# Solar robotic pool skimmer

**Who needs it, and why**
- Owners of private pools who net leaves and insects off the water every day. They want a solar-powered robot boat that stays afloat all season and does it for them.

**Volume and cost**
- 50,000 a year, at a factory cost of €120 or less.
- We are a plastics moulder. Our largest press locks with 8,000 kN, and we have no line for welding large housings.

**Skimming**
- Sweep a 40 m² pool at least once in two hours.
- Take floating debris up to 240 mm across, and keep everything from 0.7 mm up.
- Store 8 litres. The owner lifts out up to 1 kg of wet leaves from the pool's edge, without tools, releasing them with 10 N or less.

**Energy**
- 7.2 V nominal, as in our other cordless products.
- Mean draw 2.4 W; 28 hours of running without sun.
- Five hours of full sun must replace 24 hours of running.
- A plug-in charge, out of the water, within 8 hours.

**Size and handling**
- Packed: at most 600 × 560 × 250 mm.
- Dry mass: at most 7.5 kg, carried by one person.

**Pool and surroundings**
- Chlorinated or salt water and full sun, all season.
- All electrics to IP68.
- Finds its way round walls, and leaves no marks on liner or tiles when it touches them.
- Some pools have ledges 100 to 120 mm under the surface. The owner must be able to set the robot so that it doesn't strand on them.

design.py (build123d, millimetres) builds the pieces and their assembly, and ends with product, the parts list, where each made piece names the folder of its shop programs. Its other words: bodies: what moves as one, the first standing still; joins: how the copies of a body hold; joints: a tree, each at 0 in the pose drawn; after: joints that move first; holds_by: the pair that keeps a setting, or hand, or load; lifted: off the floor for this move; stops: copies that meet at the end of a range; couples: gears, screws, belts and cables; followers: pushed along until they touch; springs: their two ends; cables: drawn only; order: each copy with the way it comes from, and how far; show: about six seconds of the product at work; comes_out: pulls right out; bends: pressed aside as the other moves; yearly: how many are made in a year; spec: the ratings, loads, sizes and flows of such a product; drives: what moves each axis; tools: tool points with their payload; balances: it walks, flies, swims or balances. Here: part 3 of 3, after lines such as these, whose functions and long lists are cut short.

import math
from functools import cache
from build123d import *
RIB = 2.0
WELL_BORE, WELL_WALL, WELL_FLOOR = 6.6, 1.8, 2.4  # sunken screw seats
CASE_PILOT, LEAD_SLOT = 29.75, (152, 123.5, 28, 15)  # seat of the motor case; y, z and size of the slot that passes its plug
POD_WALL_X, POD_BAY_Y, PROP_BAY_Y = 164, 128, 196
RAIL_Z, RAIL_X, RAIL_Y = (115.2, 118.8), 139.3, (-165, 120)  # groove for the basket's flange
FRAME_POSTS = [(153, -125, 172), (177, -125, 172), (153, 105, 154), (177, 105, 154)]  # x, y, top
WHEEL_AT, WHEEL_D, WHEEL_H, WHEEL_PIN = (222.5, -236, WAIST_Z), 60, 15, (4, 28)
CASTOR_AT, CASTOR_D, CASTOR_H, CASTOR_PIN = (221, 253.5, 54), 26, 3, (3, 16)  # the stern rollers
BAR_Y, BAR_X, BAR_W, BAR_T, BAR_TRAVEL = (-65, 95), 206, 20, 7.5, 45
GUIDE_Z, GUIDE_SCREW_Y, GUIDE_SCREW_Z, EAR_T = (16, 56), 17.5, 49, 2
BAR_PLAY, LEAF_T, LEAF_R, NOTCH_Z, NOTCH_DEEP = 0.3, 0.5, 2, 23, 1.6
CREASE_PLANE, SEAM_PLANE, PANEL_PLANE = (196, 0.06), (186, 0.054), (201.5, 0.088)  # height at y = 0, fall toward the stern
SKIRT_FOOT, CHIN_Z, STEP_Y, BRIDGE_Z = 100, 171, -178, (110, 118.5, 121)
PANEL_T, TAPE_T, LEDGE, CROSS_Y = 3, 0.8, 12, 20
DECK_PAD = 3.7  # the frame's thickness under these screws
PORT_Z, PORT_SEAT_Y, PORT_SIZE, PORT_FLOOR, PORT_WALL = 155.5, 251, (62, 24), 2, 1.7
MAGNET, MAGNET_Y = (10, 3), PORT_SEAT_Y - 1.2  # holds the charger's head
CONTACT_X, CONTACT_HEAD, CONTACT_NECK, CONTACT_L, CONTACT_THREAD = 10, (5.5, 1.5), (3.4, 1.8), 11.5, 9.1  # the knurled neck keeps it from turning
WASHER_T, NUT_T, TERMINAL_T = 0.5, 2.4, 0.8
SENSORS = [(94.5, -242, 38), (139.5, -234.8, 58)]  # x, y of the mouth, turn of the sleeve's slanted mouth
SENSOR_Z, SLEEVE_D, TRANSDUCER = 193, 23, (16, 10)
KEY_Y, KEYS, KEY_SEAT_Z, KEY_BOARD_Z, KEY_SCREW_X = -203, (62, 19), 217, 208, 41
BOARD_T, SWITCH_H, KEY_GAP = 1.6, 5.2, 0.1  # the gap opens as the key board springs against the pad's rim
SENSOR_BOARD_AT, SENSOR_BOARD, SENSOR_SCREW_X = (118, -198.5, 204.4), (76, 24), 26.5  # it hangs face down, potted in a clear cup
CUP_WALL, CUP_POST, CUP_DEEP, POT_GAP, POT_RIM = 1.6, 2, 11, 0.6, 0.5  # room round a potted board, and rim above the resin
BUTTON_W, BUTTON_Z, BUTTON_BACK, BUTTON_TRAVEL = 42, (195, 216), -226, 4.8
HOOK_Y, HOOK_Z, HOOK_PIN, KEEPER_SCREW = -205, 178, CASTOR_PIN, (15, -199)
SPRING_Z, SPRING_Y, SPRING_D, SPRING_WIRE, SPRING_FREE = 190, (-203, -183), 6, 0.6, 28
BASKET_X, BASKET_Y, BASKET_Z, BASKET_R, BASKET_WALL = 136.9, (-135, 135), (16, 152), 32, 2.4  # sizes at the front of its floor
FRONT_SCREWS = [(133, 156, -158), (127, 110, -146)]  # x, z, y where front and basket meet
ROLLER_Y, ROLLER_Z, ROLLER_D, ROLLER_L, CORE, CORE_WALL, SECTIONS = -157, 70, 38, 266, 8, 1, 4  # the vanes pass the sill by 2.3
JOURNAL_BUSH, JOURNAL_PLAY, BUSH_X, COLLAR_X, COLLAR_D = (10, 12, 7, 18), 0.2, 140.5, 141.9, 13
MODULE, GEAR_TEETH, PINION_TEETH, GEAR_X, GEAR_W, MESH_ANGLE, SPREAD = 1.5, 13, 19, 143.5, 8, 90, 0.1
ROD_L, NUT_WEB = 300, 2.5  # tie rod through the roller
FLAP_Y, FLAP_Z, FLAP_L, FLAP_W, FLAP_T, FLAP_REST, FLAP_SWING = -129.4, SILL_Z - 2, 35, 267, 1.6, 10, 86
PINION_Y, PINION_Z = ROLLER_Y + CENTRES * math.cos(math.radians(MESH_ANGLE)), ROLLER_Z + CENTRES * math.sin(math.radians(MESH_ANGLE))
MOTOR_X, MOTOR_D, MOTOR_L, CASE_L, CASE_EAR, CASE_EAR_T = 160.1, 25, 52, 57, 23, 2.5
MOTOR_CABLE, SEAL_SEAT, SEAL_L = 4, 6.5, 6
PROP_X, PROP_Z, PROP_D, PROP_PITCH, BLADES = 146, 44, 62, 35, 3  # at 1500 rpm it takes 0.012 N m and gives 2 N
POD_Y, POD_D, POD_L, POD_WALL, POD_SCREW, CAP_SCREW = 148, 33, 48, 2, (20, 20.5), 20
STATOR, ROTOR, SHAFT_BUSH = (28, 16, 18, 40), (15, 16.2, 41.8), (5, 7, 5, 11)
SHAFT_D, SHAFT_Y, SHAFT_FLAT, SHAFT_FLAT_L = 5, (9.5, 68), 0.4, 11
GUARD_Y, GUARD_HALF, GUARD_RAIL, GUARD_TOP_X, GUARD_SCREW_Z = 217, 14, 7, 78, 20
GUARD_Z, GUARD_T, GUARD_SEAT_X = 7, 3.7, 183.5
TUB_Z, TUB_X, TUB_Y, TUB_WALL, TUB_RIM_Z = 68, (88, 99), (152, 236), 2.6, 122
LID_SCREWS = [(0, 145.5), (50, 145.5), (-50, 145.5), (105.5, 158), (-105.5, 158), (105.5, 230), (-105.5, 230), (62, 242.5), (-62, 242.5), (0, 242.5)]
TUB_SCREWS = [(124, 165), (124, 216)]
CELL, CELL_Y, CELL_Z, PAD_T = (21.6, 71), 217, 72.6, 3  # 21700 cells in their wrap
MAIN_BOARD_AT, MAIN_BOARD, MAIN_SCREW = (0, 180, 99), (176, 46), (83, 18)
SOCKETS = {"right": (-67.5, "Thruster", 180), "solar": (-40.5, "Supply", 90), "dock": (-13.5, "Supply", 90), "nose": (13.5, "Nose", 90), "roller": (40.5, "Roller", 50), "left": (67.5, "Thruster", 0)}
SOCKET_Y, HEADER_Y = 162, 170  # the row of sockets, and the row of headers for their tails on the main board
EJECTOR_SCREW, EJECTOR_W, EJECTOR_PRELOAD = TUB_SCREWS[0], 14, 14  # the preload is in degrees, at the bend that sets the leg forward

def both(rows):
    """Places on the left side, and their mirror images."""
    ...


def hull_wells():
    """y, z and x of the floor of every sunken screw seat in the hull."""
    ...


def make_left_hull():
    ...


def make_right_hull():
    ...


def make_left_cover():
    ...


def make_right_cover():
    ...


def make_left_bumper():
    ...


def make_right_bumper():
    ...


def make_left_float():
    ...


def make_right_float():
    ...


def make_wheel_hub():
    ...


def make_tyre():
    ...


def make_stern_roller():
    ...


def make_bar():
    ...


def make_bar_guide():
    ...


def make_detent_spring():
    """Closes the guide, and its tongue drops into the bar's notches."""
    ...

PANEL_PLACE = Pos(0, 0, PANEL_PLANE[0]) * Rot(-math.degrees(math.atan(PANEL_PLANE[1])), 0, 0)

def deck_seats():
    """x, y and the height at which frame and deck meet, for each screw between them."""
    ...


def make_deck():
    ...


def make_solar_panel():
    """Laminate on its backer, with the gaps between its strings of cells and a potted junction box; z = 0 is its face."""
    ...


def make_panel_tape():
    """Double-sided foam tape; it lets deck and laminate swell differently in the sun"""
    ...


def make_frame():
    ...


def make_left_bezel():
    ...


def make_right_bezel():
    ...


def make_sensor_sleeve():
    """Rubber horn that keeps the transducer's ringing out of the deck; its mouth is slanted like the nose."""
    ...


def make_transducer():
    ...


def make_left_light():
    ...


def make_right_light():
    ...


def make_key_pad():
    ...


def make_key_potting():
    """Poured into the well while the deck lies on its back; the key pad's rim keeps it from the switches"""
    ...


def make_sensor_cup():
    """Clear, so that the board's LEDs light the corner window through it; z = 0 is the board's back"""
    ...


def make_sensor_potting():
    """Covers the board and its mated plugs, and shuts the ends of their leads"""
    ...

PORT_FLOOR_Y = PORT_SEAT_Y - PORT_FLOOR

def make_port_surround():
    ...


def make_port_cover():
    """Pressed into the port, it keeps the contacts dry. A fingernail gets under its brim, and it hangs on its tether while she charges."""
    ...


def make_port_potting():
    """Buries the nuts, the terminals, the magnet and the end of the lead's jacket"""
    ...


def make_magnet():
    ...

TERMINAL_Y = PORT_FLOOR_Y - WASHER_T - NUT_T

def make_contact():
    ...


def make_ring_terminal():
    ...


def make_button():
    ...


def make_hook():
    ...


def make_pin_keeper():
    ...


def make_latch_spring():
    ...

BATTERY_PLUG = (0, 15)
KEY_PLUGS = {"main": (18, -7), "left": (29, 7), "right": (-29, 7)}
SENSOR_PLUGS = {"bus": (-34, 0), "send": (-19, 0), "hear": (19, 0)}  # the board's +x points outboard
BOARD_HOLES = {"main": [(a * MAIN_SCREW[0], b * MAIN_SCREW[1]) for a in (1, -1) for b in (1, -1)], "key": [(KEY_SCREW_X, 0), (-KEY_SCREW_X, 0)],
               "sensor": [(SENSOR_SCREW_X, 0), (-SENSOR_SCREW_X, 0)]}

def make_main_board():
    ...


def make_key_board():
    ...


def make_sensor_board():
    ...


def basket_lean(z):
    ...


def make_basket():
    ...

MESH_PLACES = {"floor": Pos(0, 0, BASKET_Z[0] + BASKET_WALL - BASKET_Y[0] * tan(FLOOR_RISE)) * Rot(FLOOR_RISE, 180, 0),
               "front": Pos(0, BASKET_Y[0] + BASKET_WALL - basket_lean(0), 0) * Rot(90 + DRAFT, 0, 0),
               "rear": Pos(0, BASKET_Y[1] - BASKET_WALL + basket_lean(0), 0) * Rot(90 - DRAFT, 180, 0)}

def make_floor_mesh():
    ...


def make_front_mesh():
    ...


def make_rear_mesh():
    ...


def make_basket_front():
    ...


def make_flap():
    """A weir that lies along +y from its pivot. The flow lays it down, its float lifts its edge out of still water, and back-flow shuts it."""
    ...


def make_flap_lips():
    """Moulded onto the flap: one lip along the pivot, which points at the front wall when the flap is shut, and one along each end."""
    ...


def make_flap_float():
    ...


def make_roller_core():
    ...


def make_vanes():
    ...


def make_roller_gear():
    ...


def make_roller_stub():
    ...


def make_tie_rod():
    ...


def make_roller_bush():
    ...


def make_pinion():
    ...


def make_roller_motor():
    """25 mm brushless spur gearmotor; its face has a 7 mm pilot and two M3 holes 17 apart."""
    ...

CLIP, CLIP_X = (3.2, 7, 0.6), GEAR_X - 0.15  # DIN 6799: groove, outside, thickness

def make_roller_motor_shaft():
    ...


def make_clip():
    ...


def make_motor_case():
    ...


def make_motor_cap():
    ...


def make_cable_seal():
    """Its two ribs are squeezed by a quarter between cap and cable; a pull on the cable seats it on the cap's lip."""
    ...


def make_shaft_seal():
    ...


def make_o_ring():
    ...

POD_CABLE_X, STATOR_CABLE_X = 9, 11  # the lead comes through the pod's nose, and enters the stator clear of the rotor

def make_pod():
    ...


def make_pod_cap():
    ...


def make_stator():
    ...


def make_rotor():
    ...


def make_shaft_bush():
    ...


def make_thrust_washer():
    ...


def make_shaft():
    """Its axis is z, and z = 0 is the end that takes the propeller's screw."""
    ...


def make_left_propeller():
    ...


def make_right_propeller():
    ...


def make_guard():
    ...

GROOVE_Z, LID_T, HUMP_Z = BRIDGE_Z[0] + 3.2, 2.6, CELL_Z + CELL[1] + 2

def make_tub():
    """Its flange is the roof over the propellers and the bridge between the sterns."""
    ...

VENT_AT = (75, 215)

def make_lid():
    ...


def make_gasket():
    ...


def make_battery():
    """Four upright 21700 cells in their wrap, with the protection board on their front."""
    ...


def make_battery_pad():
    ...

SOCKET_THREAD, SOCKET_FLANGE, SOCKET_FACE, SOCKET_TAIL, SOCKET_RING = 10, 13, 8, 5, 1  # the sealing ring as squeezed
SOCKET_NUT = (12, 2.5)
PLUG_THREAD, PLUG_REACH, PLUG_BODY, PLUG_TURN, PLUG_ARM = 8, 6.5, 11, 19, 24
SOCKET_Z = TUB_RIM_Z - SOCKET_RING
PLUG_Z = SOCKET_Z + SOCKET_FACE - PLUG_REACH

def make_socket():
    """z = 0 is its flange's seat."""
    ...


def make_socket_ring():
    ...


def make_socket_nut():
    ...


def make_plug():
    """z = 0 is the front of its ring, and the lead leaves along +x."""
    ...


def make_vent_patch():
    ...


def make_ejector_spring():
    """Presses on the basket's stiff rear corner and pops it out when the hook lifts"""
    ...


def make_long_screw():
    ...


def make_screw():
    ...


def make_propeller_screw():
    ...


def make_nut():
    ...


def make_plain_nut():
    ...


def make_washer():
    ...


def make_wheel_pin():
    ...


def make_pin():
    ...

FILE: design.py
# ================================================================ assembly
def facing(point, way):
    """Places a piece at a point, with its z along a way."""
    return Plane(point, z_dir=way).location


X, Y, Z = (1, 0, 0), (0, 1, 0), (0, 0, 1)
NX, NY, NZ = (-1, 0, 0), (0, -1, 0), (0, 0, -1)
SIDES = (1, -1)
POD_PLACES = [Pos(side * PROP_X, POD_Y, PROP_Z) * Rot(0, 90 - 90 * side, 0) for side in SIDES]
BAR_PLACES = [Pos(side * BAR_X, y, 0) * Rot(0, 0, 90 - 90 * side) for side in SIDES for y in BAR_Y]
SENSOR_PLACES = [Pos(side * x, y, SENSOR_Z) * Rot(0, side * turn, 0) for side in SIDES for x, y, turn in SENSORS]
ROLLER_PLACE, MOTOR_PLACE = Pos(0, ROLLER_Y, ROLLER_Z), Pos(MOTOR_X, PINION_Y, PINION_Z)
FLAP_PLACE, FLAP_PIN_X = Pos(0, FLAP_Y, FLAP_Z) * Rot(FLAP_REST, 0, 0), BASKET_X + basket_lean(FLAP_Z)
CUP_PLACES = [Plane(at, x_dir=(side, 0, 0), z_dir=NZ).location for side, at in zip(SIDES, both([SENSOR_BOARD_AT]))]
LID_TOP = TUB_RIM_Z + LID_T
shell_seats, guide_seats, case_seats = hull_wells()

SCREWS = {
    "Hull screw": [facing((side * (x - WELL_FLOOR), y, z), (-side, 0, 0)) for side in SIDES for y, z, x in shell_seats + guide_seats],
    "Case screw": [facing((x - WELL_FLOOR, y, z), NX) for y, z, x in case_seats],
    "Frame screw": [facing((x, y, z + WELL_FLOOR), Z) for x, y, z in both(FRAME_POSTS)],
    "Front screw": [facing((x, y - WELL_FLOOR, z), NY) for x, z, y in both(FRONT_SCREWS)],
    "Deck screw": [facing((x, y, z - (WELL_FLOOR if y < STEP_Y else DECK_PAD)), NZ) for x, y, z in deck_seats()],
    "Lid screw": [facing((x, y, LID_TOP), Z) for x, y in LID_SCREWS],
    "Box screw": [facing((x, y, BRIDGE_Z[0] - LEAF_T * (y == EJECTOR_SCREW[1])), NZ) for x, y in both(TUB_SCREWS)],
    "Cap screw": [place * facing((0, POD_L + 2.4, way * CAP_SCREW), Y) for place in POD_PLACES for way in SIDES],
    "Pod screw": [place * facing((POD_WALL_X - PROP_X - 2.3, POD_SCREW[0], way * POD_SCREW[1]), NX) for place in POD_PLACES for way in SIDES],
    "Guard screw": [facing(*seat) for side in SIDES for seat in (((side * GUARD_TOP_X, GUARD_Y, TUB_Z - GUARD_T), NZ), ((side * GUARD_SEAT_X, GUARD_Y, GUARD_SCREW_Z), (-side, 0, 0)))],
    "Board screw": [facing((MAIN_BOARD_AT[0] + x, MAIN_BOARD_AT[1] + y, MAIN_BOARD_AT[2] + BOARD_T), Z) for x, y in BOARD_HOLES["main"]]
    + [facing((x, KEY_Y, KEY_BOARD_Z), NZ) for x, _ in BOARD_HOLES["key"]],
    "Cup screw": [place * Pos(x, y, BOARD_T) for place in CUP_PLACES for x, y in BOARD_HOLES["sensor"]],
    "Keeper screw": [facing((x, y, HOOK_Z + HOOK_PIN[0] / 2 + RIB), Z) for x, y in both([KEEPER_SCREW])],
}


def on_contacts(y):
    return [facing((side * CONTACT_X, y, PORT_Z), NY) for side in SIDES]


def socket_places(z, *kinds):
    return [Pos(x, SOCKET_Y, z) * Rot(0, 0, turn) for x, kind, turn in SOCKETS.values() if kind in kinds or not kinds]


if __name__ == "__main__":
    long_screw, screw, propeller_screw, nut, pin, wheel_pin = make_long_screw(), make_screw(), make_propeller_screw(), make_nut(), make_pin(), make_wheel_pin()
    wheel_hub, tyre, stern_roller, bar, bar_guide, detent_spring = make_wheel_hub(), make_tyre(), make_stern_roller(), make_bar(), make_bar_guide(), make_detent_spring()
    pod, pod_cap, stator, rotor, shaft, shaft_bush, thrust_washer, guard = make_pod(), make_pod_cap(), make_stator(), make_rotor(), make_shaft(), make_shaft_bush(), make_thrust_washer(), make_guard()
    sleeve, transducer, sensor_board, sensor_cup, sensor_potting = make_sensor_sleeve(), make_transducer(), make_sensor_board(), make_sensor_cup(), make_sensor_potting()
    contact, terminal, washer, plain_nut = make_contact(), make_ring_terminal(), make_washer(), make_plain_nut()
    socket, socket_ring, socket_nut, plug = make_socket(), make_socket_ring(), make_socket_nut(), make_plug()
    vanes, roller_bush, battery_pad, ejector = make_vanes(), make_roller_bush(), make_battery_pad(), make_ejector_spring()
    assembly = Compound(children=[
        Pos() * make_left_hull(),  # Left hull-1
        Pos() * make_right_hull(),  # Right hull-1
        Pos() * make_left_cover(),  # Left cover-1
        Pos() * make_right_cover(),  # Right cover-1
        Pos() * make_left_bumper(),  # Left bumper-1
        Pos() * make_right_bumper(),  # Right bumper-1
        Pos() * make_left_float(),  # Left float-1
        Pos() * make_right_float(),  # Right float-1
        *[Pos(at) * wheel_hub for at in both([WHEEL_AT])],  # Wheel hub
        *[Pos(at) * tyre for at in both([WHEEL_AT])],  # Tyre
        *[Pos(x, y, z - WHEEL_PIN[1] / 2) * wheel_pin for x, y, z in both([WHEEL_AT])],  # Wheel pin
        *[Pos(at) * stern_roller for at in both([CASTOR_AT])],  # Stern roller
        *[Pos(x, y, z - CASTOR_PIN[1] / 2) * pin for x, y, z in both([CASTOR_AT])],  # Stern roller pin
        *[place * bar for place in BAR_PLACES],  # Bar
        *[place * bar_guide for place in BAR_PLACES],  # Bar guide
        *[place * detent_spring for place in BAR_PLACES],  # Detent spring
        Pos() * make_frame(),  # Frame-1
        Pos() * make_deck(),  # Deck-1
        PANEL_PLACE * Pos(0, 0, -PANEL_T - TAPE_T) * make_panel_tape(),  # Panel tape-1
        PANEL_PLACE * make_solar_panel(),  # Solar panel-1
        Pos() * make_left_bezel(),  # Left bezel-1
        Pos() * make_right_bezel(),  # Right bezel-1
        *[place * sleeve for place in SENSOR_PLACES],  # Sensor sleeve
        *[place * transducer for place in SENSOR_PLACES],  # Ultrasonic transducer
        *[place * sensor_cup for place in CUP_PLACES],  # Sensor cup
        *[place * sensor_board for place in CUP_PLACES],  # Sensor board
        *[place * sensor_potting for place in CUP_PLACES],  # Sensor potting
        Pos() * make_left_light(),  # Left light window-1
        Pos() * make_right_light(),  # Right light window-1
        Pos() * make_key_pad(),  # Key pad-1
        Pos(0, KEY_Y, KEY_BOARD_Z) * make_key_board(),  # Key board-1
        Pos() * make_key_potting(),  # Key potting-1
        Pos() * make_button(),  # Release button-1
        Pos() * make_hook(),  # Latch hook-1
        facing((-HOOK_PIN[1] / 2, HOOK_Y, HOOK_Z), X) * pin,  # Hook pin-1
        Pos(0, 0, HOOK_Z + HOOK_PIN[0] / 2) * make_pin_keeper(),  # Pin keeper-1
        facing((0, SPRING_Y[0], SPRING_Z), Y) * make_latch_spring(),  # Latch spring-1
        Pos() * make_port_surround(),  # Charging surround-1
        Pos() * make_port_cover(),  # Charging cover-1
        *[facing((side * CONTACT_X, PORT_SEAT_Y, PORT_Z), Y) * contact for side in SIDES],  # Charging contact
        *[place * washer for place in on_contacts(PORT_FLOOR_Y)],  # Contact washer
        *[place * plain_nut for place in on_contacts(PORT_FLOOR_Y - WASHER_T)],  # Contact nut
        *[Plane((side * CONTACT_X, TERMINAL_Y, PORT_Z), x_dir=(0, 0, -side), z_dir=NY).location * terminal for side in SIDES],  # Ring terminal
        *[place * washer for place in on_contacts(TERMINAL_Y - TERMINAL_T)],  # Wave washer
        *[place * plain_nut for place in on_contacts(TERMINAL_Y - TERMINAL_T - WASHER_T)],  # Terminal nut
        facing((0, MAGNET_Y, PORT_Z), NY) * make_magnet(),  # Port magnet-1
        Pos() * make_port_potting(),  # Port potting-1
        Pos() * make_tub(),  # Electronics tub-1
        Pos() * make_lid(),  # Electronics lid-1
        Pos() * make_gasket(),  # Lid gasket-1
        Pos(0, CELL_Y, CELL_Z) * make_battery(),  # Battery-1
        *[Pos(0, CELL_Y, z) * battery_pad for z in (TUB_Z + TUB_WALL, HUMP_Z - PAD_T)],  # Battery pad
        Pos(MAIN_BOARD_AT) * make_main_board(),  # Main board-1
        *[place * socket for place in socket_places(SOCKET_Z, "Thruster")],  # Thruster socket
        *[place * socket for place in socket_places(SOCKET_Z, "Supply")],  # Supply socket
        *[place * socket for place in socket_places(SOCKET_Z, "Nose")],  # Nose socket
        *[place * socket for place in socket_places(SOCKET_Z, "Roller")],  # Roller socket
        *[place * socket_ring for place in socket_places(SOCKET_Z + SOCKET_RING / 2)],  # Socket ring
        *[place * socket_nut for place in socket_places(LID_TOP)],  # Socket nut
        *[place * plug for place in socket_places(PLUG_Z, "Thruster")],  # Thruster plug
        *[place * plug for place in socket_places(PLUG_Z, "Supply")],  # Supply plug
        *[place * plug for place in socket_places(PLUG_Z, "Nose")],  # Nose plug
        *[place * plug for place in socket_places(PLUG_Z, "Roller")],  # Roller plug
        Pos(*VENT_AT, LID_TOP) * make_vent_patch(),  # Vent membrane-1
        *[Pos(side * EJECTOR_SCREW[0], 0, 0) * ejector for side in SIDES],  # Ejector spring
        *[place * pod for place in POD_PLACES],  # Pod
        *[place * pod_cap for place in POD_PLACES],  # Pod cap
        *[place * stator for place in POD_PLACES],  # Thruster stator
        *[place * rotor for place in POD_PLACES],  # Thruster rotor
        *[place * Plane((0, SHAFT_Y[1], 0), x_dir=X, z_dir=Y).location * shaft for place in POD_PLACES],  # Propeller shaft
        *[place * facing((0, y, 0), way) * shaft_bush for place in POD_PLACES for y, way in ((14, Y), (POD_L - 4, NY))],  # Shaft bush
        *[place * facing((0, y, 0), Y) * thrust_washer for place in POD_PLACES for y in (ROTOR[1] - 1, ROTOR[2])],  # Thrust washer
        Pos(PROP_X, POD_Y, PROP_Z) * make_left_propeller(),  # Left propeller-1
        Pos(-PROP_X, POD_Y, PROP_Z) * make_right_propeller(),  # Right propeller-1
        *[place * facing((0, SHAFT_Y[1] + 2, 0), Y) * propeller_screw for place in POD_PLACES],  # Propeller screw, thread lock
        *[Pos(0, GUARD_Y, 0) * Rot(0, 0, 90 - 90 * side) * guard for side in SIDES],  # Propeller guard
        MOTOR_PLACE * make_motor_case(),  # Motor case-1
        MOTOR_PLACE * make_motor_cap(),  # Motor cap-1
        MOTOR_PLACE * make_cable_seal(),  # Cable seal-1
        MOTOR_PLACE * make_roller_motor(),  # Roller motor-1
        MOTOR_PLACE * make_roller_motor_shaft(),  # Roller motor shaft-1
        MOTOR_PLACE * make_shaft_seal(),  # Shaft seal-1
        MOTOR_PLACE * facing((CASE_L - 1.1, 0, 0), X) * make_o_ring(),  # Case O-ring-1
        Pos(0, PINION_Y, PINION_Z) * make_pinion(),  # Pinion-1
        Plane((CLIP_X, PINION_Y, PINION_Z), x_dir=Y, z_dir=NX).location * make_clip(),  # Pinion clip-1
        Pos() * make_basket(),  # Basket-1
        Pos() * make_basket_front(),  # Basket front-1
        MESH_PLACES["floor"] * make_floor_mesh(),  # Floor mesh-1
        MESH_PLACES["front"] * make_front_mesh(),  # Front mesh-1
        MESH_PLACES["rear"] * make_rear_mesh(),  # Rear mesh-1
        FLAP_PLACE * make_flap(),  # Flap-1
        FLAP_PLACE * make_flap_lips(),  # Flap lips-1
        FLAP_PLACE * Pos(0, 0, -FLAP_T / 2 - PAD_T) * make_flap_float(),  # Flap float-1
        *[facing((side * FLAP_PIN_X, FLAP_Y, FLAP_Z), (-side, 0, 0)) * pin for side in SIDES],  # Flap pin
        ROLLER_PLACE * make_roller_core(),  # Roller core-1
        *[ROLLER_PLACE * Pos((k - (SECTIONS - 1) / 2) * ROLLER_L / SECTIONS, 0, 0) * vanes for k in range(SECTIONS)],  # Roller vanes
        ROLLER_PLACE * make_roller_gear(),  # Roller gear-1
        ROLLER_PLACE * Rot(0, 0, 180) * make_roller_stub(),  # Roller stub-1
        ROLLER_PLACE * facing((ROD_L / 2, 0, 0), X) * make_tie_rod(),  # Tie rod-1
        *[ROLLER_PLACE * facing((side * (COLLAR_X + NUT_WEB), 0, 0), (side, 0, 0)) * nut for side in SIDES],  # Roller nut
        *[facing((side * BUSH_X, ROLLER_Y, ROLLER_Z), (side, 0, 0)) * roller_bush for side in SIDES],  # Roller bush
        *[place * long_screw for place in SCREWS["Hull screw"]],  # Hull screw
        *[place * long_screw for place in SCREWS["Case screw"]],  # Case screw
        *[place * long_screw for place in SCREWS["Frame screw"]],  # Frame screw
        *[place * long_screw for place in SCREWS["Cup screw"]],  # Cup screw
        *[place * screw for place in SCREWS["Front screw"]],  # Front screw
        *[place * screw for place in SCREWS["Deck screw"]],  # Deck screw
        *[place * screw for place in SCREWS["Lid screw"]],  # Lid screw
        *[place * screw for place in SCREWS["Box screw"]],  # Box screw
        *[place * screw for place in SCREWS["Cap screw"]],  # Cap screw
        *[place * screw for place in SCREWS["Pod screw"]],  # Pod screw
        *[place * screw for place in SCREWS["Guard screw"]],  # Guard screw
        *[place * screw for place in SCREWS["Board screw"]],  # Board screw
        *[place * screw for place in SCREWS["Keeper screw"]],  # Keeper screw
    ])


# ================================================================ product
def made(name, material, finish, **more):
    return name, {"folder": name.lower().replace(" ", "_"), "material": material, "finish": finish, **more}


def bought(name, what, material, finish, **more):
    return name, {"bought": what, "material": material, "finish": finish, **more}


def copies(name, *numbers):
    return [f"{name}-{n}" for n in numbers]


def every(name, first=1, last=None):
    return copies(name, *range(first, (last or len(SCREWS[name])) + 1))


def put(names, way=None, travel=None, **more):
    return {"put": [names] if isinstance(names, str) else names, **({"from": list(way), "travel": travel} if way else {}), **more}


def hinge(name, on, at, axis, **more):
    return {"name": name, "type": "hinge", "on": on, "moves": name, "at": list(at), "axis": list(axis), **more}


def cable(d, *stations, finish="black rubber"):
    """Stations are x, y, z and the cable's direction there."""
    return {"d": d, "finish": finish, "through": [["body", list(s[:3]), list(s[3])] for s in stations]}


BLUE, BLACK, GREY, STEEL, WIRE_GREY = "#566c84 plastic", "#1b1b1d plastic", "#4a4b4e plastic", "stainless steel", "grey plastic"
A4, SPRING_STEEL, ACETAL = "stainless steel 316", "stainless spring steel 301", "acetal (POM)"
THRUSTER = "brushless wet-rotor motor 28 x 22, potted stator, encapsulated rotor, sensorless, 7.2 V, 1500 rpm, 0.015 N m"
GEARMOTOR = "brushless spur gear motor 25 mm, 75:1, 6 to 8.4 V, 60 rpm, 0.15 N m, with built-in driver, 1.2 A current limit and tacho output"
RESIN = "clear re-enterable polyurethane potting resin"
PINS = {"Thruster": 3, "Supply": 4, "Roller": 5, "Nose": 6}  # a plug fits no socket of another kind
HANDS = ("Left", "Right")
LOCKED_SCREW = "Propeller screw, thread lock"


def hull_steps(n):
    hand, out, inward = HANDS[n - 1], (SIDES[n - 1], 0, 0), (-SIDES[n - 1], 0, 0)
    bars, count = (2 * n - 1, 2 * n), len(shell_seats + guide_seats)
    drive = [{"group": "roller drive", "steps": [
        put("Motor case-1"), put("Shaft seal-1", NX, 12), put(["Roller motor-1", "Roller motor shaft-1"], X, 80), put("Case O-ring-1", X, 10),
        {"group": "motor cap", "steps": [put("Motor cap-1"), put("Cable seal-1", NX, 15)]}, put("@motor cap", X, 15)]},
        put("@roller drive", X, 95), put(every("Case screw"), NX, 90), put("Pinion-1", NX, 20), put("Pinion clip-1", NY, 12)]
    return {"group": f"{hand} hull", "steps": [
        put(f"{hand} hull-1"), put(f"{hand} float-1", out, 110), *drive * (n == 1),
        put(copies("Bar guide", *bars), out, 50), put(copies("Bar", *bars), out, 50), put(copies("Detent spring", *bars), out, 40),
        {"group": f"{hand} wheel", "steps": [put(f"Wheel hub-{n}"), put(f"Tyre-{n}", in_place="poured"), put(f"Wheel pin-{n}", Z, 30)]},  # the tyre is shot over the hub
        put(f"@{hand} wheel", out, 60),
        {"group": f"{hand} stern roller", "steps": [put(f"Stern roller-{n}"), put(f"Stern roller pin-{n}", Z, 20)]}, put(f"@{hand} stern roller", out, 40),
        {"group": f"{hand} cover", "steps": [put(f"{hand} cover-1"), put(f"{hand} bumper-1", out, 35)]}, put(f"@{hand} cover", out, 70),
        put(every("Hull screw", count * (n - 1) + 1, count * n), inward, 110),
        pod_steps(n), put(f"@pod {n}", inward, 45), put(copies("Pod screw", 2 * n - 1, 2 * n), inward, 45)]}


def pod_steps(n):
    return {"group": f"pod {n}", "steps": [
        put(f"Pod-{n}"), put(f"Shaft bush-{2 * n - 1}", Y, 45), put(f"Thruster stator-{n}", Y, 40),
        {"group": f"rotor {n}", "steps": [put(f"Propeller shaft-{n}"), put(f"Thruster rotor-{n}", NY, 40), put(f"Thrust washer-{2 * n - 1}", NY, 10), put(f"Thrust washer-{2 * n}", Y, 35)]},
        put(f"@rotor {n}", Y, 45),
        {"group": f"pod cap {n}", "steps": [put(f"Pod cap-{n}"), put(f"Shaft bush-{2 * n}", NY, 10)]}, put(f"@pod cap {n}", Y, 30), put(copies("Cap screw", 2 * n - 1, 2 * n), Y, 30)]}


def bezel_steps(n):
    return {"group": f"bezel {n}", "steps": [put(f"{HANDS[n - 1]} bezel-1"), *[step for k in (2 * n - 1, 2 * n) for step in (
        {"group": f"sensor {k}", "steps": [put(f"Sensor sleeve-{k}"), put(f"Ultrasonic transducer-{k}", Y, 15)]}, put(f"@sensor {k}", NY, 30))]]}


def cup_steps(n):
    """Screwed on, plugged and poured while the deck lies on its back."""
    return [put(f"Sensor cup-{n}", NZ, 50), put(f"Sensor board-{n}", NZ, 50), put(copies("Cup screw", 2 * n - 1, 2 * n), NZ, 50), put(f"Sensor potting-{n}", in_place="poured")]


def connectors(part):
    """Copies of the sockets or of the plugs."""
    kinds = [kind for _, kind, _ in SOCKETS.values()]
    return [name for kind in PINS for name in every(f"{kind} {part}", 1, kinds.count(kind))]


def from_plug(lead):
    """Out of the arm of an angled plug on the lid."""
    x, _, turn = SOCKETS[lead]
    u, v = math.cos(math.radians(turn)), math.sin(math.radians(turn))
    return [(x + u * reach, SOCKET_Y + v * reach, PLUG_Z + PLUG_TURN, (u, v, 0)) for reach in (PLUG_ARM - 8, PLUG_ARM)]


def socket_tail(x):
    """A flat tail from a socket to its header, in a loop that lets the lid be lifted off to plug it."""
    s = math.copysign(1, x)
    return cable(1.4, (x, SOCKET_Y, SOCKET_Z - SOCKET_TAIL, NZ), (x + s * 6, 166, 110.5, (s, 1, 0)), (x + s * 11, 181, 113, (0, 1, 0.2)), (x + s * 5.5, 190, 116, (-s, 0, 0.2)), (x, 180, 118, NY),
                 (x, HEADER_Y, 111, NZ), (x, HEADER_Y, MAIN_BOARD_AT[2] + BOARD_T + 1, NZ), finish=WIRE_GREY)


def thruster_cable(lead, s):
    x = s * (PROP_X + POD_CABLE_X)
    return cable(4, *from_plug(lead), (s * 118, 153, 142, (s, -0.5, 0)), (s * 143, 142, 139, (s, -0.45, -0.35)), (x, 134, 120, NZ), (x, 134, PROP_Z + 14, NZ),
                 (x, POD_Y, PROP_Z, Y), (s * (PROP_X + STATOR_CABLE_X), POD_Y + STATOR[2], PROP_Z, Y))


def deck_cable(lead, d, *onward, **more):
    """It loops forward over its plug, and up through the frame."""
    x, z = SOCKETS[lead][0], PLUG_Z + PLUG_TURN
    return cable(d, *from_plug(lead), (x, SOCKET_Y + PLUG_ARM + 13.5, z + 13.5, Z), (x, SOCKET_Y + PLUG_ARM, z + 27, NY), *onward, **more)


def dock_cables():
    """Its jacket ends in the port's resin, where the two cores part."""
    x, y, low = CONTACT_X + 11, TERMINAL_Y - 1.7, PORT_Z - 9
    lead = cable(4, *from_plug("dock"), (SOCKETS["dock"][0], 199.5, 149.3, (0, 0.62, 0.78)), (-10, 214, 157, (0.3, 1, 0)), (0, 240.5, low + 2, (0, 1, -0.2)))
    return [lead] + [cable(1.4, (s * 0.8, 240.5, low + 2, (0.3 * s, 1, -0.2)), (s * 7, y, low, (s, 0, 0)), (s * x, y, low, (s, 0, 0)), (s * (x + 4.5), y, low + 4.5, Z), (s * x, y, PORT_Z, (-s, 0, 0)), finish=colour)
                     for s, colour in ((1, "red plastic"), (-1, "black plastic"))]


def nose_cables(s):
    """Four cores from the key board to a sensor board, and two from there to each transducer; all pass under the cup's rim."""
    (bx, by, bz), (u, v), out = SENSOR_BOARD_AT, KEY_PLUGS["left"], (s, 0, 0)
    plugs, face, rim = {name: s * (bx + at[0]) for name, at in SENSOR_PLUGS.items()}, bz - BOARD_T - 1, bz - CUP_DEEP
    cables = [cable(3.5, (s * (u + 3), KEY_Y + v, KEY_BOARD_Z - 2.3, (s, 0, -0.35)), (s * 56, by, 194, (s, 0, -0.9)), (plugs["bus"] - s * 11, by, rim - 9, out), (plugs["bus"], by, rim + 2, Z), (plugs["bus"], by, face, Z), finish=WIRE_GREY)]
    for (mouth_x, mouth_y, _), name in zip(SENSORS, ("send", "hear")):
        x = plugs[name]
        cables += [cable(1, (s * mouth_x + 2.5 * k, mouth_y + 16, SENSOR_Z - 2, Y), (x + 0.6 * k, by - 6, rim - 7, Y), (x + 0.6 * k, by, rim - 1, Z), (x + 0.6 * k, by, face, Z), finish=colour)
                   for k, colour in ((1, "red plastic"), (-1, "black plastic"))]
    return cables


product = {
    "name": "Solar robotic pool skimmer, floating catamaran boat",
    "yearly": 50000,
    "pieces": dict([
        *[piece for hand in HANDS for piece in (
            made(f"{hand} hull", "ASA", BLACK), made(f"{hand} cover", "ASA", BLUE), made(f"{hand} bumper", "TPE", BLACK), made(f"{hand} float", "foam", "dark grey plastic"),
            made(f"{hand} bezel", "ASA", BLUE), made(f"{hand} light window", "PC", "#4f8a55 plastic"), made(f"{hand} propeller", "PP-GF30", "#303134 plastic"))],
        made("Frame", "ASA", BLACK), made("Deck", "ASA", BLUE), made("Release button", "ASA", BLUE), made("Key pad", "silicone", "#8d9096 plastic"),
        made("Wheel hub", ACETAL, BLACK), made("Tyre", "TPU", "#2c2c2e plastic"), made("Stern roller", ACETAL, "#2c2c2e plastic"),
        made("Bar", ACETAL, BLACK), made("Bar guide", "ASA", BLACK), made("Detent spring", SPRING_STEEL, STEEL, flexible=True), made("Ejector spring", SPRING_STEEL, STEEL, flexible=True),
        made("Sensor sleeve", "rubber EPDM", "black rubber"), made("Latch hook", ACETAL, BLACK), made("Pin keeper", "ASA", BLACK), made("Latch spring", "stainless steel 304", STEEL),
        made("Charging surround", "ASA", GREY), made("Charging cover", "silicone", "#2c2c2e plastic"),
        made("Charging contact", "titanium grade 2", STEEL, threads=[{"male": True, "d": 3, "pitch": 0.5, "from": [0, 0, CONTACT_THREAD - CONTACT_L], "to": [0, 0, -CONTACT_L]}]),
        made("Electronics tub", "ASA", "#252527 plastic"), made("Electronics lid", "ASA", "#252527 plastic"), made("Lid gasket", "silicone", "#c0562e plastic"), made("Battery pad", "foam", "dark grey plastic"),
        made("Panel tape", "foam", "dark grey plastic"),
        *[made(f"{name} board", "FR4", "green") for name in ("Main", "Key", "Sensor")], made("Sensor cup", "PC", "clear"),
        made("Pod", "ASA", BLACK), made("Pod cap", "ASA", BLACK), made("Propeller shaft", A4, STEEL), made("Propeller guard", "ASA", BLACK),
        made("Motor case", "ASA", BLACK), made("Motor cap", "ASA", BLACK), made("Cable seal", "silicone", "#c0562e plastic"), made("Pinion", ACETAL, BLACK),
        made("Basket", "PP", BLACK), made("Basket front", "ASA", "#232325 plastic"), made("Flap", "ASA", BLACK), made("Flap lips", "TPE", BLACK), made("Flap float", "foam", "dark grey plastic"),
        *[made(f"{name} mesh", "fabric", "clear") for name in ("Floor", "Front", "Rear")],
        made("Roller core", A4, STEEL), made("Roller vanes", "TPE", BLACK), made("Roller gear", ACETAL, BLACK), made("Roller stub", ACETAL, BLACK),
        bought("Solar panel", "solar laminate 24 W 18 V, ETFE on a glass-fibre backer, 402 x 321 x 3", "FR4", "#1d2027 plastic", grams=730),
        bought("Battery", "lithium-ion battery 2S2P 21700, 7.2 V 9.4 Ah, 67.68 Wh, with protection board, fuse and thermistor", "steel", "#2a62c9 plastic", grams=335),
        bought("Thruster stator", THRUSTER, "copper and steel in epoxy", "black plastic", grams=52), bought("Thruster rotor", THRUSTER, "magnet in epoxy", "dark grey plastic", grams=24),
        bought("Roller motor", GEARMOTOR, "steel", "zinc steel", grams=92), bought("Roller motor shaft", GEARMOTOR, A4, STEEL, grams=2),
        bought("Ultrasonic transducer", "closed-face ultrasonic transducer 40 kHz, 16 x 10, waterproof", "aluminium", "black paint", grams=4),
        bought("Shaft bush", "flanged plain bush 5 x 7 x 5, flange 11, plastic", "filled acetal", "dark grey plastic", grams=0.2),
        bought("Roller bush", "flanged plain bush 10 x 12 x 7, flange 18, plastic", "filled pa6 with solid lubricant", "dark grey plastic", grams=0.6),
        bought("Thrust washer", "ptfe washer M5, 5.3 x 10 x 1", "PTFE", "white plastic", grams=0.1),
        bought("Shaft seal", "rotary shaft seal 4 x 11 x 4, FKM", "rubber FKM", "black rubber", grams=0.6), bought("Case O-ring", "ORING 25x1.5", "rubber EPDM", "black rubber"),
        *[piece for kind, pins in PINS.items() for piece in (
            bought(f"{kind} socket", f"circular connector M8, {pins} pins, panel, rear mount, potted, with tails and JST plug, 30 V, 3 A, IP68", "pa66", "black plastic", grams=4,
                   threads=[{"male": True, "d": SOCKET_THREAD, "pitch": 0.75, "from": [0, 0, 0], "to": [0, 0, SOCKET_FACE]},
                            {"male": False, "d": PLUG_THREAD, "pitch": 1, "from": [0, 0, SOCKET_FACE - PLUG_REACH], "to": [0, 0, SOCKET_FACE]}]),
            bought(f"{kind} plug", f"circular cable plug M8, {pins} pins, angled, 30 V, 3 A, IP68", "pa66", "black plastic", grams=5,
                   threads=[{"male": True, "d": PLUG_THREAD, "pitch": 1, "from": [0, 0, 0], "to": [0, 0, PLUG_REACH]}]))],
        bought("Socket ring", "sealing ring for an M8 socket, 10.1 x 13 x 1.2", "rubber EPDM", "black rubber", grams=0.1),
        bought("Socket nut", "panel nut M10 x 0.75 for an M8 socket, 12 across flats", "pa66", "black plastic", grams=0.2,
               threads=[{"male": False, "d": SOCKET_THREAD, "pitch": 0.75, "from": [0, 0, 0], "to": [0, 0, SOCKET_NUT[1]]}]),
        *[bought(f"{name} potting", RESIN, "polyurethane resin", "clear", grams=grams) for name, grams in (("Key", 22), ("Sensor", 19), ("Port", 11))],
        bought("Port magnet", "MAGNET 10x3", "neodymium", "nickel"),
        bought("Vent membrane", "self-adhesive ePTFE pressure vent 10 mm, IP68", "acrylic adhesive on ePTFE", "white plastic", grams=0.1),
        bought("Ring terminal", "bare ring terminal 1 mm2, M3, tinned", "copper", "tin", grams=0.6),
        *[bought(name, what, A4, STEEL) for what, names in (
            ("TAPPING 2.9x13", ("Hull screw", "Case screw", "Frame screw", "Cup screw")),
            ("TAPPING 2.9x9.5", ("Front screw", "Deck screw", "Lid screw", "Box screw", "Cap screw", "Pod screw", "Guard screw", "Board screw", "Keeper screw")),
            ("ISO7045 M3x8", (LOCKED_SCREW,)), ("ISO10511 M3", ("Roller nut",)), (f"ROD M3x{ROD_L}", ("Tie rod",)), ("DIN6799 3.2", ("Pinion clip",)),
            ("ISO4032 M3", ("Contact nut", "Terminal nut")), ("ISO7089 M3", ("Contact washer",)), ("DIN137 M3", ("Wave washer",)),
            ("ISO2338 4x28", ("Wheel pin",)), ("ISO2338 3x16", ("Stern roller pin", "Hook pin", "Flap pin"))) for name in names],
    ]),
    "bodies": {
        "body": ["Frame-1"],
        **{f"{hand.lower()} propeller": [f"{hand} propeller-1", f"Propeller shaft-{n}", f"Thruster rotor-{n}", f"{LOCKED_SCREW}-{n}", *copies("Thrust washer", 2 * n - 1, 2 * n)] for n, hand in enumerate(HANDS, 1)},
        "roller drive": ["Pinion-1", "Pinion clip-1", "Roller motor shaft-1"],
        "basket": ["Basket-1", "Basket front-1", "Floor mesh-1", "Front mesh-1", "Rear mesh-1", *copies("Roller bush", 1, 2), *every("Front screw")],
        "roller": ["Roller core-1", "Roller gear-1", "Roller stub-1", "Tie rod-1", *copies("Roller nut", 1, 2), *every("Roller vanes", 1, SECTIONS)],
        "flap": ["Flap-1", "Flap lips-1", "Flap float-1", *copies("Flap pin", 1, 2)],
        "button": ["Release button-1"],
        "hook": ["Latch hook-1"],
        **{f"{hand.lower()} wheel": [f"Wheel hub-{n}", f"Tyre-{n}"] for n, hand in enumerate(HANDS, 1)},
        **{f"{hand.lower()} stern roller": [f"Stern roller-{n}"] for n, hand in enumerate(HANDS, 1)},
        **{f"bar {n}": [f"Bar-{n}"] for n in range(1, 5)},
    },

    "joins": [
        *[join for n, hand in enumerate(HANDS, 1) for join in (
            [f"{hand} bumper-1", f"{hand} cover-1", "snap"], [f"{hand} bezel-1", "Deck-1", "glue"], [f"{hand} light window-1", "Deck-1", "glue"], [f"Tyre-{n}", f"Wheel hub-{n}", "overmould"],
            [f"Thruster stator-{n}", f"Pod-{n}", "glue"], [f"Thruster rotor-{n}", f"Propeller shaft-{n}", "press"], [f"Sensor potting-{n}", f"Sensor cup-{n}", "glue"], [f"Shaft bush-{2 * n - 1}", f"Pod-{n}", "press"], [f"Shaft bush-{2 * n}", f"Pod cap-{n}", "press"],
            [f"Roller bush-{n}", "Basket front-1", "press"], [f"Charging contact-{n}", "Charging surround-1", "press"], [f"Flap pin-{n}", "Flap-1", "glue"])],
        *[join for k in range(1, 5) for join in (
            [f"Sensor sleeve-{k}", f"{HANDS[k > 2]} bezel-1", "press"], [f"Ultrasonic transducer-{k}", f"Sensor sleeve-{k}", "press"], [f"Roller vanes-{k}", "Roller core-1", "press"])],
        ["Solar panel-1", "Panel tape-1", "glue"], ["Panel tape-1", "Deck-1", "glue"], ["Charging surround-1", "Frame-1", "glue"], ["Charging cover-1", "Charging surround-1", "press"],
        ["Port magnet-1", "Charging surround-1", "glue"], ["Port potting-1", "Charging surround-1", "glue"], ["Key potting-1", "Deck-1", "glue"],
        ["Vent membrane-1", "Electronics lid-1", "glue"], ["Battery pad-1", "Electronics tub-1", "glue"], ["Battery pad-2", "Electronics lid-1", "glue"], ["Flap float-1", "Flap-1", "glue"], ["Flap lips-1", "Flap-1", "overmould"],
        ["Shaft seal-1", "Motor case-1", "press"], ["Cable seal-1", "Motor cap-1", "press"], ["Pinion clip-1", "Roller motor shaft-1", "snap"],
        *[["Basket-1", f"{name} mesh-1", "overmould"] for name in ("Floor", "Front", "Rear")],
    ],
    "joints": [
        *[hinge(f"{hand.lower()} propeller", "body", (side * PROP_X, POD_Y + 30, PROP_Z), Y) for side, hand in zip(SIDES, HANDS)],
        hinge("roller drive", "body", (MOTOR_X, PINION_Y, PINION_Z), X),
        {"name": "button", "type": "slide", "on": "body", "moves": "button", "at": [0, BUTTON_BACK, BUTTON_Z[0]], "axis": list(Y), "range": [0, BUTTON_TRAVEL]},
        hinge("hook", "body", (0, HOOK_Y, HOOK_Z), NX, range=[0, 14]),
        # The button is needed only to take the basket out; pushed in, it lifts the hook itself, and may go OVERTRAVEL past 0
        {"name": "basket", "type": "slide", "on": "body", "moves": "basket", "at": [0, 0, RAIL_Z[0]], "axis": list(NY), "range": [0, 410], "comes_out": True, "after": {"button": BUTTON_TRAVEL}},
        hinge("roller", "basket", (0, ROLLER_Y, ROLLER_Z), X),
        hinge("flap", "basket", (0, FLAP_Y, FLAP_Z), X, range=[0, FLAP_SWING], holds_by="load"),
        *[hinge(f"{hand.lower()} {name}", "body", place, Z) for name, at in (("wheel", WHEEL_AT), ("stern roller", CASTOR_AT)) for hand, place in zip(HANDS, both([at]))],
        *[{"name": f"bar {n}", "type": "slide", "on": "body", "moves": f"bar {n}", "at": list(place.position + Vector(0, 0, GUIDE_Z[1])), "axis": list(NZ), "range": [0, BAR_TRAVEL],
           "holds_by": [f"Detent spring-{n}", f"Bar-{n}"], "lifted": True} for n, place in enumerate(BAR_PLACES, 1)],
    ],
    "stops": [
        {"joint": "button", "at": 0, "between": ["Release button-1", "Deck-1"]}, {"joint": "button", "at": BUTTON_TRAVEL, "between": ["Release button-1", "Frame-1"]},
        {"joint": "flap", "at": 0, "between": ["Flap-1", "Basket-1"]}, {"joint": "flap", "at": FLAP_SWING, "between": ["Flap-1", "Basket-1"]},
        *[{"joint": f"bar {n}", "at": at, "between": [f"Bar-{n}", f"Bar guide-{n}"]} for n in range(1, 5) for at in (0, BAR_TRAVEL)],
    ],
    "couples": [{"follows": "roller", "drive": "roller drive", "ratio": -PINION_TEETH / GEAR_TEETH, "between": ["Roller gear-1", "Pinion-1"]}],  # in mesh only while the basket is home
    "followers": [{"joint": "hook", "between": ["Latch hook-1", "Release button-1"], "toward": -1}],
    "springs": [{"copy": "Latch spring-1", "from": ["hook", [0, SPRING_Y[0], SPRING_Z]], "to": ["body", [0, SPRING_Y[1], SPRING_Z]]}],
    "bends": [*[[f"Detent spring-{n}", f"Bar-{n}"] for n in range(1, 5)], *[[f"Ejector spring-{n}", "Basket-1"] for n in (1, 2)]],
    "drives": [
        *[{"joint": f"{hand.lower()} propeller", "by": [f"Thruster stator-{n}", f"Thruster rotor-{n}"], "rated": 0.015, "peak": 0.04, "speed": 9000} for n, hand in enumerate(HANDS, 1)],
        {"joint": "roller drive", "by": ["Roller motor-1", "Roller motor shaft-1"], "rated": 0.15, "peak": 0.45, "speed": 360},
    ],
    "tools": [{"on": "Basket-1", "at": list(MESH_PLACES["floor"].position), "payload_kg": 1}],  # 9 litres of wet leaves; afloat the water carries them
    "balances": True,  # it swims
    # Rails: SOLAR 18 V 1.3 A from the laminate and DOCK 25.8 V 2.5 A from the contacts, each through a diode to the LT3652 charger;
    # VBAT 7.2 V, 4 A peak, from the pack through a 5 A fuse; 3.3 V 0.5 A from the AP63203 on the main board.
    # Each thruster: an STSPIN230 on VBAT, 3 x 0.25 mm2; the controller reads its shunt, holds it to 1.3 A, and stops it when it is fouled or runs light in air.
    # Roller motor: VBAT through a switch and a 0.75 A PTC, with speed, direction and tacho lines, 5 x 0.25 mm2; a missing tacho pulse makes it reverse, then stop.
    # Keys, lights and sensors: VBAT through the same switch and a 0.2 A PTC, ground, a buffered I2C bus and two key lines in the six-core nose harness to the key board, and
    # four cores from there to each sensor board, which has its own regulator, the LEDs and its two transducers.
    # She cruises at about 900 rpm, where each thruster draws 0.7 W, the idling roller 0.6 W and the boards 0.4 W.
    # Without sun she cruises at 750 rpm, where each thruster draws about 0.41 W.
    # There is no stop button: the power key puts the three drives to sleep and cuts the nose's supply. Each outside lead gets its M8 plug on the bench, once it is through its pod or cap,
    # and goes to a sealed socket in the lid; the sockets' tails and the nose leads end in keyed JST plugs.
    # Printed sleeves tell the leads of like plugs apart: left, right, solar, charger.
    "cables": [
        thruster_cable("left", 1), thruster_cable("right", -1), *[socket_tail(x) for x, _, _ in SOCKETS.values()], *dock_cables(),
        cable(MOTOR_CABLE, *from_plug("roller"), (80, 191, 141, X), (115, 191, 139, (1, 0, -0.1)), (143, 170, 129, (0.5, -1, -0.3)), (POD_WALL_X + 1, 147, LEAD_SLOT[1], (1, -0.5, 0)),
              (188, 120, 119.5, NY), (188, -60, 116, NY), (228, -118, 114.5, (0.5, -1, -0.15)), (239.5, -144.5, 103.5, (0, -0.8, -0.6)),
              (MOTOR_X + CASE_L + SEAL_L + 1.5, PINION_Y, PINION_Z, NX), (MOTOR_X + MOTOR_L + 2, PINION_Y, PINION_Z, NX)),
        deck_cable("solar", 4, (-29, 152, 172, (0.3, -1, 0.35)), (-29, 118, 184.5, (-0.3, -1, 0.1)), (-38, 92.3, 186, (0, -1, 0.088))),
        deck_cable("nose", 4.5, (18, 152, 172, (0.15, -1, 0.35)), (25, 114, 184, (0.1, -1, 0.08)), (32, CROSS_Y, 188, (0, -1, 0.054)), (22, -150, 197.5, (-0.1, -1, 0.05)),
                   (KEY_PLUGS["main"][0], -187, 199.3, NY), (KEY_PLUGS["main"][0], KEY_Y + KEY_PLUGS["main"][1] + 3, KEY_BOARD_Z - 2.5, (0, -1, 0.55)), finish=WIRE_GREY),
        *[cable(2, (x, CELL_Y - CELL[0] / 2 - 1.75, 116, NY), *[(x, MAIN_BOARD_AT[1] + BATTERY_PLUG[1], z, NZ) for z in (107, MAIN_BOARD_AT[2] + BOARD_T + 1)], finish=colour)
          for x, colour in ((3.96, "red plastic"), (0, "black plastic"), (-3.96, "white plastic"))],
        *nose_cables(1), *nose_cables(-1),
    ],
    "order": [
        hull_steps(1), hull_steps(2),
        {"group": "frame", "steps": [
            put("Frame-1"),
            {"group": "port", "steps": [
                put("Charging surround-1"), put(copies("Charging contact", 1, 2), Y, 20), put("Port magnet-1", NY, 15),
                *[put(copies(name, 1, 2), NY, 15) for name in ("Contact washer", "Contact nut", "Ring terminal", "Wave washer", "Terminal nut")],
                put("Port potting-1", in_place="poured"), put("Charging cover-1", Y, 45)]},
            put("@port", Y, 45),
            {"group": "hook", "steps": [put("Latch hook-1"), put("Hook pin-1", X, 20), put("Pin keeper-1", Y, 15), put("Latch spring-1", Y, 10)]}, put("@hook", Z, 45), put(every("Keeper screw"), Z, 30)]},
        {"group": "box", "steps": [
            put("Electronics tub-1"), put("Battery pad-1", Z, 60), put("Main board-1", Z, 35), put(every("Board screw", 1, 4), Z, 35), put("Battery-1", Z, 60), put("Lid gasket-1", Z, 15),
            {"group": "lid", "steps": [put("Electronics lid-1"), put(every("Socket ring", 1, len(SOCKETS)), NZ, 10), put(connectors("socket"), NZ, 15),
                                        put(every("Socket nut", 1, len(SOCKETS)), Z, 15), put("Battery pad-2", NZ, 35), put("Vent membrane-1", Z, 10)]},
            put("@lid", Z, 40), put(every("Lid screw"), Z, 20)]},
        put("@frame"), put("@box", NZ, 90), put(copies("Ejector spring", 1, 2), NZ, 60), put(every("Box screw"), NZ, 60),
        *[put(f"@{hand} hull", path=[[2 * side, 0, 0], [0, 0, -130]]) for side, hand in zip(SIDES, HANDS)], put(every("Frame screw"), Z, 50),
        {"group": "deck", "steps": [
            put("Deck-1"), bezel_steps(1), bezel_steps(2), *[put(f"@bezel {n}", path=[[0, 14, 0], [0, 0, -60]]) for n in (1, 2)],
            *[put(f"{hand} light window-1", (side, 0, 0), 45) for side, hand in zip(SIDES, HANDS)],
            put("Key pad-1", NZ, 60), put("Key board-1", NZ, 50), put(every("Board screw", 5), NZ, 50), put("Key potting-1", in_place="poured"), *cup_steps(1), *cup_steps(2),
            put("Release button-1", path=[[0, 6, 0], [0, 0, -60]]), *[put(name, (0, PANEL_PLANE[1], 1), 40) for name in ("Panel tape-1", "Solar panel-1")]]},
        put("@deck", Z, 70), put(every("Deck screw"), NZ, 70),
        put(connectors("plug"), path=[[0, 0, 8], [0, -70, 0]]),  # by hand, through the room of the basket
        put(copies("Propeller guard", 1, 2), NZ, 80), put(copies("Guard screw", 1, 3), NZ, 20), put("Guard screw-2", NX, 20), put("Guard screw-4", X, 20),
        put(["Left propeller-1", "Right propeller-1"], Y, 70), put(copies(LOCKED_SCREW, 1, 2), Y, 20),
        {"group": "basket", "steps": [
            put("Basket-1"), put(["Floor mesh-1", "Front mesh-1", "Rear mesh-1"], in_place="poured"),  # the meshes lie in the basket's mould, and the basket is shot round them
            {"group": "flap", "steps": [put("Flap-1"), put("Flap lips-1", in_place="poured"), put("Flap float-1", NZ, 15)]}, put("@flap", Z, 120), put("Flap pin-1", X, 20), put("Flap pin-2", NX, 20),
            {"group": "front", "steps": [
                put("Basket front-1"), put("Roller bush-1", X, 30), put("Roller bush-2", NX, 30),
                {"group": "roller", "steps": [put("Roller core-1"), *[put(f"Roller vanes-{k}", X, ROLLER_L + 5) for k in range(1, SECTIONS + 1)]]},
                put("@roller", NZ, 50), put("Roller gear-1", X, 45), put("Roller stub-1", NX, 45), put("Tie rod-1", X, ROD_L + 20), put("Roller nut-1", X, 15), put("Roller nut-2", NX, 15)]},
            put("@front", NY, 40), put(every("Front screw"), NY, 100)]},
        put("@basket", NY, 410),
    ],
    "show": [
        {"move": {"left propeller": -1440, "right propeller": 1440, "roller drive": 360, "left wheel": 180, "right wheel": -180, "left stern roller": 360, "right stern roller": -360}, "seconds": 2, "steady": True},
        {"move": {"left propeller": -720, "right propeller": 2160, "flap": FLAP_SWING - 1}, "seconds": 1, "steady": True},
        {"move": {"button": BUTTON_TRAVEL}, "seconds": 0.4},
        {"move": {"basket": 220}, "seconds": 1.2},
        {"move": {"basket": 0, "flap": 0}, "seconds": 1.2},
        {"move": {"button": 0}, "seconds": 0.3},
    ],
    # IP68 is the rating of the box, its sockets, the drives and the potted boards and port; hulls and deck flood and drain
    "spec": {"size": [534, 505, 228], "grams": 6535, "volts": 7.2, "watts": 2.4, "run_hours": 28, "ip": 68, "use": "outdoor, wet"},
}
